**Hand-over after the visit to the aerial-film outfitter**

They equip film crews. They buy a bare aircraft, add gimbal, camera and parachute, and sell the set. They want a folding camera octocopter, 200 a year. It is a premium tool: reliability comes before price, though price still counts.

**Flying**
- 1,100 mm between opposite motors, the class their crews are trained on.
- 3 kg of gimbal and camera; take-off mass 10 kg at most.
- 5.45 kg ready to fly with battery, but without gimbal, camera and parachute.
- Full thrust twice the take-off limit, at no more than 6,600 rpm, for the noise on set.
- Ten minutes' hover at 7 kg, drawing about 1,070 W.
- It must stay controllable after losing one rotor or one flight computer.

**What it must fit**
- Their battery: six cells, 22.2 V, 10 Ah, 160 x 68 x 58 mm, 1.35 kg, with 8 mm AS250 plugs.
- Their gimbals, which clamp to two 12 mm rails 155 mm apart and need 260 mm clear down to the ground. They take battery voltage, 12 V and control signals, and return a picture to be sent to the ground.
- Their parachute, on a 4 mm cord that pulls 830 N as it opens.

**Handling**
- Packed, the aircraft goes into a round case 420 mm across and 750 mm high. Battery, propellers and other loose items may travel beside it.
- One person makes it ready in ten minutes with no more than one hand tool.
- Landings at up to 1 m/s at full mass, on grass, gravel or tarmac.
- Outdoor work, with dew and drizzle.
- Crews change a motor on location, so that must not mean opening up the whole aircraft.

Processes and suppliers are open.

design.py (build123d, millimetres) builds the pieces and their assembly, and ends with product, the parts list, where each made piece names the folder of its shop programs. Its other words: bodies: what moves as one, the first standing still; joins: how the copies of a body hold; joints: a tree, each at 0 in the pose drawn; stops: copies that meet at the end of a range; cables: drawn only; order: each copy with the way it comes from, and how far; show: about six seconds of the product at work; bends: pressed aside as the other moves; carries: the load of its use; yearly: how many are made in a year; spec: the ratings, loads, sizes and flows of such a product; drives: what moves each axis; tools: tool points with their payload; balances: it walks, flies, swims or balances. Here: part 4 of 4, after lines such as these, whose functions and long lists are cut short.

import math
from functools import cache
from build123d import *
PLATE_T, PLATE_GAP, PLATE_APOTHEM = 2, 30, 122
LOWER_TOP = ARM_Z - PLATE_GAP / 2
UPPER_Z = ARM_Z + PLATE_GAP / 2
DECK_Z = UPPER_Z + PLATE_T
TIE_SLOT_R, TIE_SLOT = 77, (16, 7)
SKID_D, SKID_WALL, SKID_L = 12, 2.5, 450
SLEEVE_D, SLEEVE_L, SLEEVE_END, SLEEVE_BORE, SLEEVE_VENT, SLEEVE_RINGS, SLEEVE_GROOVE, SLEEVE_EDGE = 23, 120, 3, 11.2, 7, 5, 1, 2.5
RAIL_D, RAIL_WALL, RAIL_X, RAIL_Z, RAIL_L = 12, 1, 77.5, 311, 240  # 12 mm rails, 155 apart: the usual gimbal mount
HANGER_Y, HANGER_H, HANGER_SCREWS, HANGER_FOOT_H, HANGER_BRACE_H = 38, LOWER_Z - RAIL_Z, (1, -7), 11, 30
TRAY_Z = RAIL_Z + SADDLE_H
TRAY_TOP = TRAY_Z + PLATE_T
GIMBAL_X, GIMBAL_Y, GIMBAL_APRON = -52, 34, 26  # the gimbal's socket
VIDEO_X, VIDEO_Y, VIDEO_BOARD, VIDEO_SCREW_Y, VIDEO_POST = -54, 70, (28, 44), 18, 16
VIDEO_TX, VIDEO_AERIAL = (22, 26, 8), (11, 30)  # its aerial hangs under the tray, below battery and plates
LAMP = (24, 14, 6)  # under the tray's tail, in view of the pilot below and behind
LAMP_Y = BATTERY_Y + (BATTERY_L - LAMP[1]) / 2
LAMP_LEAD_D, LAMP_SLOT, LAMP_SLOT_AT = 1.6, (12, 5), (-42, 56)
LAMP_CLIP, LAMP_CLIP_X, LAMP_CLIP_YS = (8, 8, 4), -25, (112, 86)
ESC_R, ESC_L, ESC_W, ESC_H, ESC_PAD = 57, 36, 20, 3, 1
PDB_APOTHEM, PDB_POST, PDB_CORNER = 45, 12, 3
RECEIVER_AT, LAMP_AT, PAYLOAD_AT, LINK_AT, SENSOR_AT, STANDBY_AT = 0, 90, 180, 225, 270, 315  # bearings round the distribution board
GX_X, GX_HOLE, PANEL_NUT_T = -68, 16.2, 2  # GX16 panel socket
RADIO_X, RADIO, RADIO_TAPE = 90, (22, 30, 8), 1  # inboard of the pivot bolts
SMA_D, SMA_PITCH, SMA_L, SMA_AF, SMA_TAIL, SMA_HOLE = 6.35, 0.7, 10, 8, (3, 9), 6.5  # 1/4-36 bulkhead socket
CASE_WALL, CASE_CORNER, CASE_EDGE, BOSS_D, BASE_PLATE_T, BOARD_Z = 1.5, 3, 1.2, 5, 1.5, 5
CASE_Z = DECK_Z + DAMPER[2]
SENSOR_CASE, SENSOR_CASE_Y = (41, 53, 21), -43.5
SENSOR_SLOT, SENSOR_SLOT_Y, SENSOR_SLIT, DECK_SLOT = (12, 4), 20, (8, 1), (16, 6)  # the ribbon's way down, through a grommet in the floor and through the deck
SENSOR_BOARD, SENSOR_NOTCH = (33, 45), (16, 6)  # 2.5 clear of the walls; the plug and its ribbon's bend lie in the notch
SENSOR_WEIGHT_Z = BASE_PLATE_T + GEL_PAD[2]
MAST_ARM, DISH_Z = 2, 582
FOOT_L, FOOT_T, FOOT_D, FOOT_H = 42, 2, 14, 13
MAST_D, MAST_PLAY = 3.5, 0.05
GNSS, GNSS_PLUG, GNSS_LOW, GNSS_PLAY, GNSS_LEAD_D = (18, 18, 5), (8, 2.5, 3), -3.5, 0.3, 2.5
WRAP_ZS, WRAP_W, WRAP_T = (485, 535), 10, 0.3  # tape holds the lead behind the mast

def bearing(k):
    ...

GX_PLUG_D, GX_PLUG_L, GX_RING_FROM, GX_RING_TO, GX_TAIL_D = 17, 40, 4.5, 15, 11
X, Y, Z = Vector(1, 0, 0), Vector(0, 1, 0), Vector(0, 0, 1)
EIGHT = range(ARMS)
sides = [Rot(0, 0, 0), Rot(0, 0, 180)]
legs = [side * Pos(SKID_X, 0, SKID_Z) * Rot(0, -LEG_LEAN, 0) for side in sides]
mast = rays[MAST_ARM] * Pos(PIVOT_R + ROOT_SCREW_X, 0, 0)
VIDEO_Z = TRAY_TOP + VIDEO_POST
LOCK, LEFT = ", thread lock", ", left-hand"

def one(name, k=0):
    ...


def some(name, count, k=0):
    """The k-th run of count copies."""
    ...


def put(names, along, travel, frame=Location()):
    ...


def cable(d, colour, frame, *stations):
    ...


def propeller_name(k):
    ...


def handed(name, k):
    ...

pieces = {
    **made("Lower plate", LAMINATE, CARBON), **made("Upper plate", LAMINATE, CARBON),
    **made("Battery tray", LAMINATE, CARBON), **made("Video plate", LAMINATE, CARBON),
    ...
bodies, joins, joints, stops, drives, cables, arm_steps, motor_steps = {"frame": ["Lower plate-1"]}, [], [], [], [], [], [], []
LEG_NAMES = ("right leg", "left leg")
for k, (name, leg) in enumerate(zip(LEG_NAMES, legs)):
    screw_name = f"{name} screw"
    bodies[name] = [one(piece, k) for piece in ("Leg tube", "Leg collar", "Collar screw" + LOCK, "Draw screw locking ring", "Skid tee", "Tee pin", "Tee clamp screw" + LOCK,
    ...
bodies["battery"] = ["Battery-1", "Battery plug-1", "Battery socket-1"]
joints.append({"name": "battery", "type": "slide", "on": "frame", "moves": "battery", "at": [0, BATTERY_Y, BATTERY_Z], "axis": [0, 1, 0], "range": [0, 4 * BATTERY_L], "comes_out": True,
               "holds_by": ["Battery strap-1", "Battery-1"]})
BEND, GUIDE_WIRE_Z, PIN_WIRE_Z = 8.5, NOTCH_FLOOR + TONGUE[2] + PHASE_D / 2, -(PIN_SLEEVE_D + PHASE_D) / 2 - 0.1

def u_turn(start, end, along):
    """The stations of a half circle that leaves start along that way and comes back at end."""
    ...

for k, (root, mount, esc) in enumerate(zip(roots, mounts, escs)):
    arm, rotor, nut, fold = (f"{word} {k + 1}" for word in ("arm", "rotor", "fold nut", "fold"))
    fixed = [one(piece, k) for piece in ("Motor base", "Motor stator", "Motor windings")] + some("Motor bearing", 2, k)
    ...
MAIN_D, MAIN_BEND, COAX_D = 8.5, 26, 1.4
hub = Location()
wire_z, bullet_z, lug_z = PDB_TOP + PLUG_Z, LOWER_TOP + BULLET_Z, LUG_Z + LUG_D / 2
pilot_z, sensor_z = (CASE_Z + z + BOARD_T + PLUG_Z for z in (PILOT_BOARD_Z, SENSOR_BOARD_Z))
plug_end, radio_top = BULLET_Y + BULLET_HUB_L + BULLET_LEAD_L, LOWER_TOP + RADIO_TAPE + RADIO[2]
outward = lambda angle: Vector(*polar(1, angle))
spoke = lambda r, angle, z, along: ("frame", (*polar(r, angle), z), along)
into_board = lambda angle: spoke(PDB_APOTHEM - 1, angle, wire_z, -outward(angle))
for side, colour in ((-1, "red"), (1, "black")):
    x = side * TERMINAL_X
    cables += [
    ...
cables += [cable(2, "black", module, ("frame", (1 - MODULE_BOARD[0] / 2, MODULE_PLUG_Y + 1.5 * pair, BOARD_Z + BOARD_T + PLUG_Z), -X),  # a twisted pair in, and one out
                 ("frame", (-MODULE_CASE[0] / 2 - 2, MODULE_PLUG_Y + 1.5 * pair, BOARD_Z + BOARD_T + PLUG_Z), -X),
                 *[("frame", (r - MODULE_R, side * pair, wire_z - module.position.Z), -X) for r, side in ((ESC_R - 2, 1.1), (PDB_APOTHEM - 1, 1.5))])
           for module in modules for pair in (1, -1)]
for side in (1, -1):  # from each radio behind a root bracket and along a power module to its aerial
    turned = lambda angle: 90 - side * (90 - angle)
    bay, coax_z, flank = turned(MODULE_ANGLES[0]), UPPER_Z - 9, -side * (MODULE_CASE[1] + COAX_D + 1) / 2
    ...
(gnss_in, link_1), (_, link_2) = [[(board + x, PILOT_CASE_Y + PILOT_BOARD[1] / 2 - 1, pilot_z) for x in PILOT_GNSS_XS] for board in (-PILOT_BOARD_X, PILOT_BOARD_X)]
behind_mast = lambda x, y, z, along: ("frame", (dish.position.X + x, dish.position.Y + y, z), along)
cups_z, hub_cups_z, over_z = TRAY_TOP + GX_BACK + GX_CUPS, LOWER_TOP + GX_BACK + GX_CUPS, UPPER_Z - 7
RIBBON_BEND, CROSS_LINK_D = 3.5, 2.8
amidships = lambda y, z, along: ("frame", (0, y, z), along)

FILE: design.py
loop_y, loop_z, drop_y = SENSOR_CASE_Y - SENSOR_BOARD[1] / 2, CASE_Z + (BASE_PLATE_T + SENSOR_WEIGHT_Z) / 2, SENSOR_CASE_Y + SENSOR_SLOT_Y
transmitter_z, coax_z, lamp_lead_z = VIDEO_Z + PLATE_T + VIDEO_TX[2] / 2, TRAY_TOP + SMA_TAIL[1] + 4.3, TRAY_Z - LAMP_CLIP[2] / 2
cables += [
    cable(SENSOR_SLIT[1], "black", hub, amidships(loop_y + SENSOR_NOTCH[1] + 1, sensor_z, -Y), amidships(loop_y + RIBBON_BEND, sensor_z, -Y), amidships(loop_y, sensor_z - RIBBON_BEND, -Z),
          amidships(loop_y, loop_z + RIBBON_BEND, -Z), amidships(loop_y + RIBBON_BEND, loop_z, Y), amidships(drop_y - RIBBON_BEND, loop_z, Y), amidships(drop_y, loop_z - RIBBON_BEND, -Z),
          amidships(drop_y, UPPER_Z, -Z), amidships(drop_y - RIBBON_BEND, UPPER_Z - RIBBON_BEND, -Y),
          *u_turn((0, -PDB_APOTHEM - RIBBON_BEND, UPPER_Z - RIBBON_BEND), (0, -PDB_APOTHEM - RIBBON_BEND, wire_z), -Y), into_board(SENSOR_AT)),
    cable(CROSS_LINK_D, "black", hub, ("frame", link_1, Y), ("frame", Vector(link_1) + BEND * Y, Y),  # it lies on the deck, under the USB plug
          *[("frame", (side * BEND, link_1[1] + 2.4 * BEND, DECK_Z + CROSS_LINK_D), X) for side in (-1, 1)], ("frame", Vector(link_2) + BEND * Y, -Y), ("frame", link_2, -Y)),
    cable(GNSS_LEAD_D, "black", hub, behind_mast(0, GNSS[1] / 2 + 1.5, DISH_Z + GNSS_LOW, -Z),
          *[behind_mast(0, (MAST_D + GNSS_LEAD_D) / 2, z, -Z) for z in (WRAP_ZS[1] + WRAP_W, WRAP_ZS[0])], behind_mast(0, FOOT_D / 2 + GNSS_LEAD_D, pilot_z + BEND, -Z),
          behind_mast(BEND, FOOT_D / 2 + GNSS_LEAD_D, pilot_z, X), behind_mast(2 * BEND, FOOT_D / 2 + GNSS_LEAD_D - BEND, pilot_z, -Y), ("frame", gnss_in, -Y)),
    cable(2, "black", hub, ("frame", (RADIO_X, 0, radio_top), Z), ("frame", (RADIO_X - BEND, 0, radio_top + BEND), -X), spoke(ESC_R, RECEIVER_AT, wire_z, -X), into_board(RECEIVER_AT)),
    cable(2, "black", hub, ("frame", (RADIO[0] / 4 - RADIO_X, -RADIO[1] / 4, radio_top), Z), spoke(TIE_SLOT_R, bearing(4), over_z, outward(bearing(4) + 90)),
          spoke(ESC_R, LINK_AT, wire_z + 1, -outward(LINK_AT)), into_board(LINK_AT)),
    cable(2.8, "black", hub, ("frame", (GX_X, 0, hub_cups_z), Z), ("frame", (GX_X + BEND, 0, hub_cups_z + BEND), X), into_board(PAYLOAD_AT)),
    cable(LAMP_LEAD_D, "black", hub, spoke(PDB_APOTHEM - 1, LAMP_AT, wire_z, Y), ("frame", (-6, PDB_APOTHEM + 6, wire_z), -X),  # under the red battery lead, and over two controllers' leads
          *[spoke(ESC_R, angle, over_z, outward(angle + 90)) for angle in (bearing(2) + 5, bearing(3))], ("frame", (GX_X, 3.8, hub_cups_z), -Z)),
    cable(4, "black", hub, ("frame", (GX_X, 0, LOWER_TOP - GX_PLUG_L), -Z), ("frame", (GX_X + 7, 15, cups_z), Vector(GIMBAL_X - GX_X, GIMBAL_Y)),
          ("frame", (GIMBAL_X, GIMBAL_Y, cups_z), Vector(GIMBAL_X - GX_X, GIMBAL_Y))),
    cable(LAMP_LEAD_D, "black", hub, ("frame", (GIMBAL_X + 4, GIMBAL_Y, cups_z), X + Y), ("frame", (*LAMP_SLOT_AT, TRAY_Z + PLATE_T / 2), Y - Z),
          *[("frame", (LAMP_CLIP_X, y, lamp_lead_z), Y) for y in (LAMP_CLIP_YS[1] - LAMP_CLIP[1] / 2, LAMP_Y - BEND)],
          ("frame", (LAMP_CLIP_X + BEND, LAMP_Y, lamp_lead_z), X), ("frame", (-LAMP[0] / 2, LAMP_Y, lamp_lead_z), X)),
    cable(2.5, "black", hub, ("frame", (GIMBAL_X + 3, GIMBAL_Y + 2, cups_z), Z), ("frame", (VIDEO_X + 6, GIMBAL_Y + 12, transmitter_z), Y),
          ("frame", (VIDEO_X + 6, VIDEO_Y - VIDEO_TX[1] / 2, transmitter_z), Y)),
    cable(COAX_D, "black", hub, *u_turn((VIDEO_X - VIDEO_TX[0] / 2, VIDEO_Y, transmitter_z), (VIDEO_X - VIDEO_TX[0] / 2, VIDEO_Y, coax_z), -X),
          ("frame", (VIDEO_X - 4.3, VIDEO_Y, coax_z), X), ("frame", (VIDEO_X, VIDEO_Y, TRAY_TOP + SMA_TAIL[1]), -Z))]

joins += [[one("Payload rail", k), grip, "clamp"] for k in range(2) for grip in some("Rail hanger", 2, k) + some("Tray saddle", 2, k)]
joins += [[cap, one("Payload rail", k), "press"] for k in range(2) for cap in some("Rail cap", 2, k)]
joins += [[strap, "Battery tray-1", "tie"] for strap in some("Battery strap", 2)]  # drawn tight and closed by hook and loop
joins += [[post, "Distribution board-1", "solder"] for post in some("Terminal post", 2)]
joins += [[a + "-1", b + "-1", "snap"] for a, b in (
    ("Power socket", "Socket holder"), ("Power plug", "Socket holder"), ("Autopilot cover", "Autopilot base"), ("Sensor cover", "Sensor base"))] + [["Mast cone-1", "Mast foot-1", "press"]]
joins += [[a + "-1", b + "-1", "glue"] for a, b in (
    ("Radio tape", "Lower plate"), ("Radio receiver", "Radio tape"), ("Status lamp", "Battery tray"),
    ("Antenna dish", "Mast"), ("GNSS compass module", "Antenna dish"), ("Antenna lid", "Antenna dish"), ("Video transmitter", "Video plate"), ("Barometer foam", "Sensor board"))]
joins += [[pad, face, "glue"] for pads, base in ((some("Damping pad", 2), "Autopilot base-1"), (some("Sensor case pad", 4), "Sensor base-1")) for pad in pads for face in ("Upper plate-1", base)]
joins += [[pad, face, "glue"] for pad in some("Gel pad", 4) for face in ("Sensor base-1", "Sensor weight-1")] + [[strip, "Battery tray-1", "glue"] for strip in some("Grip strip", 2) + some("Lamp lead clip", 2)]
joins += [["Radio tape-2", "Lower plate-1", "glue"], ["Data link-1", "Radio tape-2", "glue"]] + [[wrap, "Mast-1", "glue"] for wrap in some("Lead wrap", 2)]

order = [
    *arm_steps,
    {"put": ["Lower plate-1"]},
    put(some("Fold buffer", 8), -Z, 20), put(some("Rail hanger", 4), -Z, 20), put(some("Hanger screw" + LOCK, 8), Z, 20),
    put(some("Controller foam", 8) + some("Radio tape", 2), Z, 20), put(some("Speed controller", 8) + ["Radio receiver-1", "Data link-1"], Z, 20), put(some("Thermal pad", 8), Z, 20),
    put(some("Heat sink", 8), Z, 25), put(some("Heat sink screw" + LOCK, 16), -Z, 20),
    put("Multipin socket-1", Z, 30), put("Multipin nut-1", -Z, 20), put("Multipin plug-1", -Z, 100),
    put(some("Aerial socket", 2), Z, 20), put(some("Aerial nut", 2), -Z, 20), put(some("Aerial", 2), -Z, 20),
    put(some("Board standoff", 4), Z, 20), put(some("Standoff screw" + LOCK, 4), -Z, 20),
    {"group": "distribution", "steps": [{"put": ["Distribution board-1"]}, put(some("Terminal post", 2), Z, 15)]},
    put("@distribution", Z, 30), put(some("Standoff screw" + LOCK, 4, 1), Z, 20),
    put("Socket holder-1", Z, 25), put(some("Holder screw", 2), -Z, 20),
    *[put(f"@arm {k + 1}", Z, 40) for k in EIGHT], put(some("Lower plate screw" + LOCK, 24), -Z, 20), *motor_steps,
    *[step for k, board in enumerate(("Main power module-1", "Payload power module-1")) for step in (
        {"group": f"module {k + 1}", "steps": [{"put": [one("Module base", k)]}, put(board, Z, 20), put(one("Module cover", k), Z, 25), put(some("Module screw", 2, k), -Z, 20)]},
        put(f"@module {k + 1}", Z, 30), put(some("Module foot screw", 2, k), -Z, 20))],
    put(["Power socket-1", "Power plug-1"] + some("Ring terminal", 2), Z, 30), put(some("Terminal washer", 2), Z, 15), put(some("Terminal screw", 2), Z, 20),
    put(some("Leg seat", 2), -Z, 30), put(some("Leg seat screw" + LOCK, 8), -Z, 30),
    *[step for k, leg in enumerate(legs) for step in (
        {"group": f"leg socket {k + 1}", "steps": [{"put": [one("Leg socket", k)]}, put(one("Leg key pin", k), X, 30, leg), put(one("Thread insert" + LOCK, k), -Z, 15, leg)]},
        put(f"@leg socket {k + 1}", -Z, 40, leg), put(some("Leg socket bolt", 2, k), -Y, 37, leg), put(some("Leg socket nut", 2, k), Y, 12, leg))],
    {"group": "autopilot", "steps": [{"put": ["Autopilot base-1"]}, put(some("Autopilot board", 2), Z, 20), put(some("Autopilot screw", 8), Z, 20)]},
    {"group": "sensor floor", "steps": [{"put": ["Sensor base-1"]}, put("Sensor grommet-1", Z, 10)]},
    {"group": "sensors", "steps": [{"put": ["Sensor weight-1"]}, put(some("Sensor spacer", 4), Z, 10), put("Sensor board-1", Z, 20), put(some("Sensor screw" + LOCK, 4), Z, 20),
                                   put("Barometer foam-1", Z, 10), put(some("Gel pad", 4), -Z, 20), put("@sensor floor", -Z, 20)]},
    {"group": "deck", "steps": [{"put": ["Upper plate-1"]}, put(some("Harness grommet", 2), Z, 20)]},
    put("@deck", Z, 40), put(some("Upper plate screw" + LOCK, 28), Z, 25), put("Parachute anchor-1", Z, 20), put(some("Anchor screw" + LOCK, 2), Z, 25),
    put(some("Damping pad", 2) + some("Sensor case pad", 4), Z, 20), put("@autopilot", Z, 30), put("@sensors", Z, 30), put(["Autopilot cover-1", "Sensor cover-1"], Z, 30),
    {"group": "mast foot", "steps": [{"put": ["Mast foot-1"]}, put("Mast cone-1", Z, 20)]},
    {"group": "antenna", "steps": [{"put": ["Antenna dish-1"]}, put("Mast-1", -Z, 20), put("GNSS compass module-1", Z, 15), put("Antenna lid-1", Z, 15)]},
    put("@mast foot", Z, 20), put(some("Mast foot screw" + LOCK, 2), Z, 25), put("@antenna", Z, 40), put(one("Mast screw" + LOCK), X, 15, mast),
    {"put": some("Lead wrap", 2), "in_place": "wound"},
    {"group": "tray", "steps": [{"put": ["Battery tray-1"]}, put(some("Tray saddle", 4), -Z, 20), put(some("Tray screw" + LOCK, 4), Z, 20),
                                put("Aerial socket-3", Z, 20), put("Aerial nut-3", -Z, 20), put(["Status lamp-1"] + some("Lamp lead clip", 2), -Z, 20), put(some("Video standoff", 2), Z, 20),
                                put(some("Video plate screw" + LOCK, 2), -Z, 20), put("Video plate-1", Z, 20), put(some("Video plate screw" + LOCK, 2, 1), Z, 20), put("Video transmitter-1", Z, 20),
                                put(some("Grip strip", 2) + ["Battery stop-1", "Multipin socket-2"], Z, 30), put(some("Stop screw", 2) + ["Multipin nut-2"], -Z, 20)]},
    put("@tray", Y, 170), put("Video aerial-1", -Z, 20), put(some("Payload rail", 2), -Y, RAIL_L),
    *[put(some("Rail clamp screw" + LOCK, 2, k) + some("Rail clamp screw" + LOCK, 2, k + 2), X, 20, side) for k, side in enumerate(sides)],
    *[put(one("Rail cap", 2 * k + i), s * Y, 20, side) for k, side in enumerate(sides) for i, s in enumerate((1, -1))],
    *[step for k, leg in enumerate(legs) for step in (
        {"group": LEG_NAMES[k], "steps": [
            {"put": [one("Skid tee", k)]}, put(one("Skid", k), Y, SKID_L / 2 + 20, leg), put(one("Skid bolt", k), X, 30, leg), put(one("Skid nut", k), -X, 15, leg),
            put(one("Skid sleeve", 2 * k), Y, SLEEVE_L, leg), put(one("Skid sleeve", 2 * k + 1), -Y, SLEEVE_L, leg), put(one("Leg tube", k), Z, 30, leg), put(one("Tee pin", k), Y, 30, leg),
            put(one("Tee clamp screw" + LOCK, k), Y, 20, leg), put(one("Leg collar", k), Z, 70, leg), put(one("Collar screw" + LOCK, k), Y, 20, leg),
            put(one("Draw screw locking ring", k), -Z, 10, leg), put(one("Leg draw screw", k), -Z, 45, leg), put(one("Draw screw clip", k), -X, 10, leg)]},
        put("@" + LEG_NAMES[k], -Z, 40, leg))],
    put(bodies["battery"], Y, 170), {"put": some("Battery strap", 2), "in_place": "wound"},
    put([propeller_name(k) for k in EIGHT], Z, 25), put(some("Prop washer", 8), Z, 20), put([handed("Cap nut", k) for k in EIGHT], Z, 20),
]


def spin(turns):
    """Neighbours turn opposite ways."""
    return {f"rotor {k + 1}": (-1) ** k * 360 * turns for k in EIGHT}


product = {
    "name": "Folding camera octocopter drone, 1100 mm",
    "yearly": 200,
    "pieces": pieces,
    "bodies": bodies,
    "joins": joins,
    "joints": joints,
    "stops": stops,
    "drives": drives,
    "bends": [["Battery strap-2", one(piece, k)] for k in (1, 2) for piece in ("Arm socket", "Fold nut", "Fold stud" + LOCK)],  # the rear arms brush the empty strap aside as they fold
    "tools": [{"on": "Payload rail-1", "at": [RAIL_X, -HANGER_Y - 20, RAIL_Z], "payload_kg": 1.5}, {"on": "Payload rail-2", "at": [-RAIL_X, -HANGER_Y - 20, RAIL_Z], "payload_kg": 1.5}],
    "balances": True,
    "cables": cables,
    "order": order,
    "carries": [{"on": some("Payload rail", 2), "newtons": 30}],
    "show": [{"move": spin(1), "seconds": 1.5}, {"move": spin(4), "seconds": 1.5, "steady": True}, {"move": spin(12), "seconds": 3, "steady": True}],
    "spec": {"grams": 5450,
             "volts": 22.2, "watts": 1070, "run_hours": 10 / 60, "rpm": 6600, "use": "outdoor",
             "loads": [{"on": one("Motor plate", k), "newtons": 24.5, "way": [0, 0, 1]} for k in (0, 1)]},
}
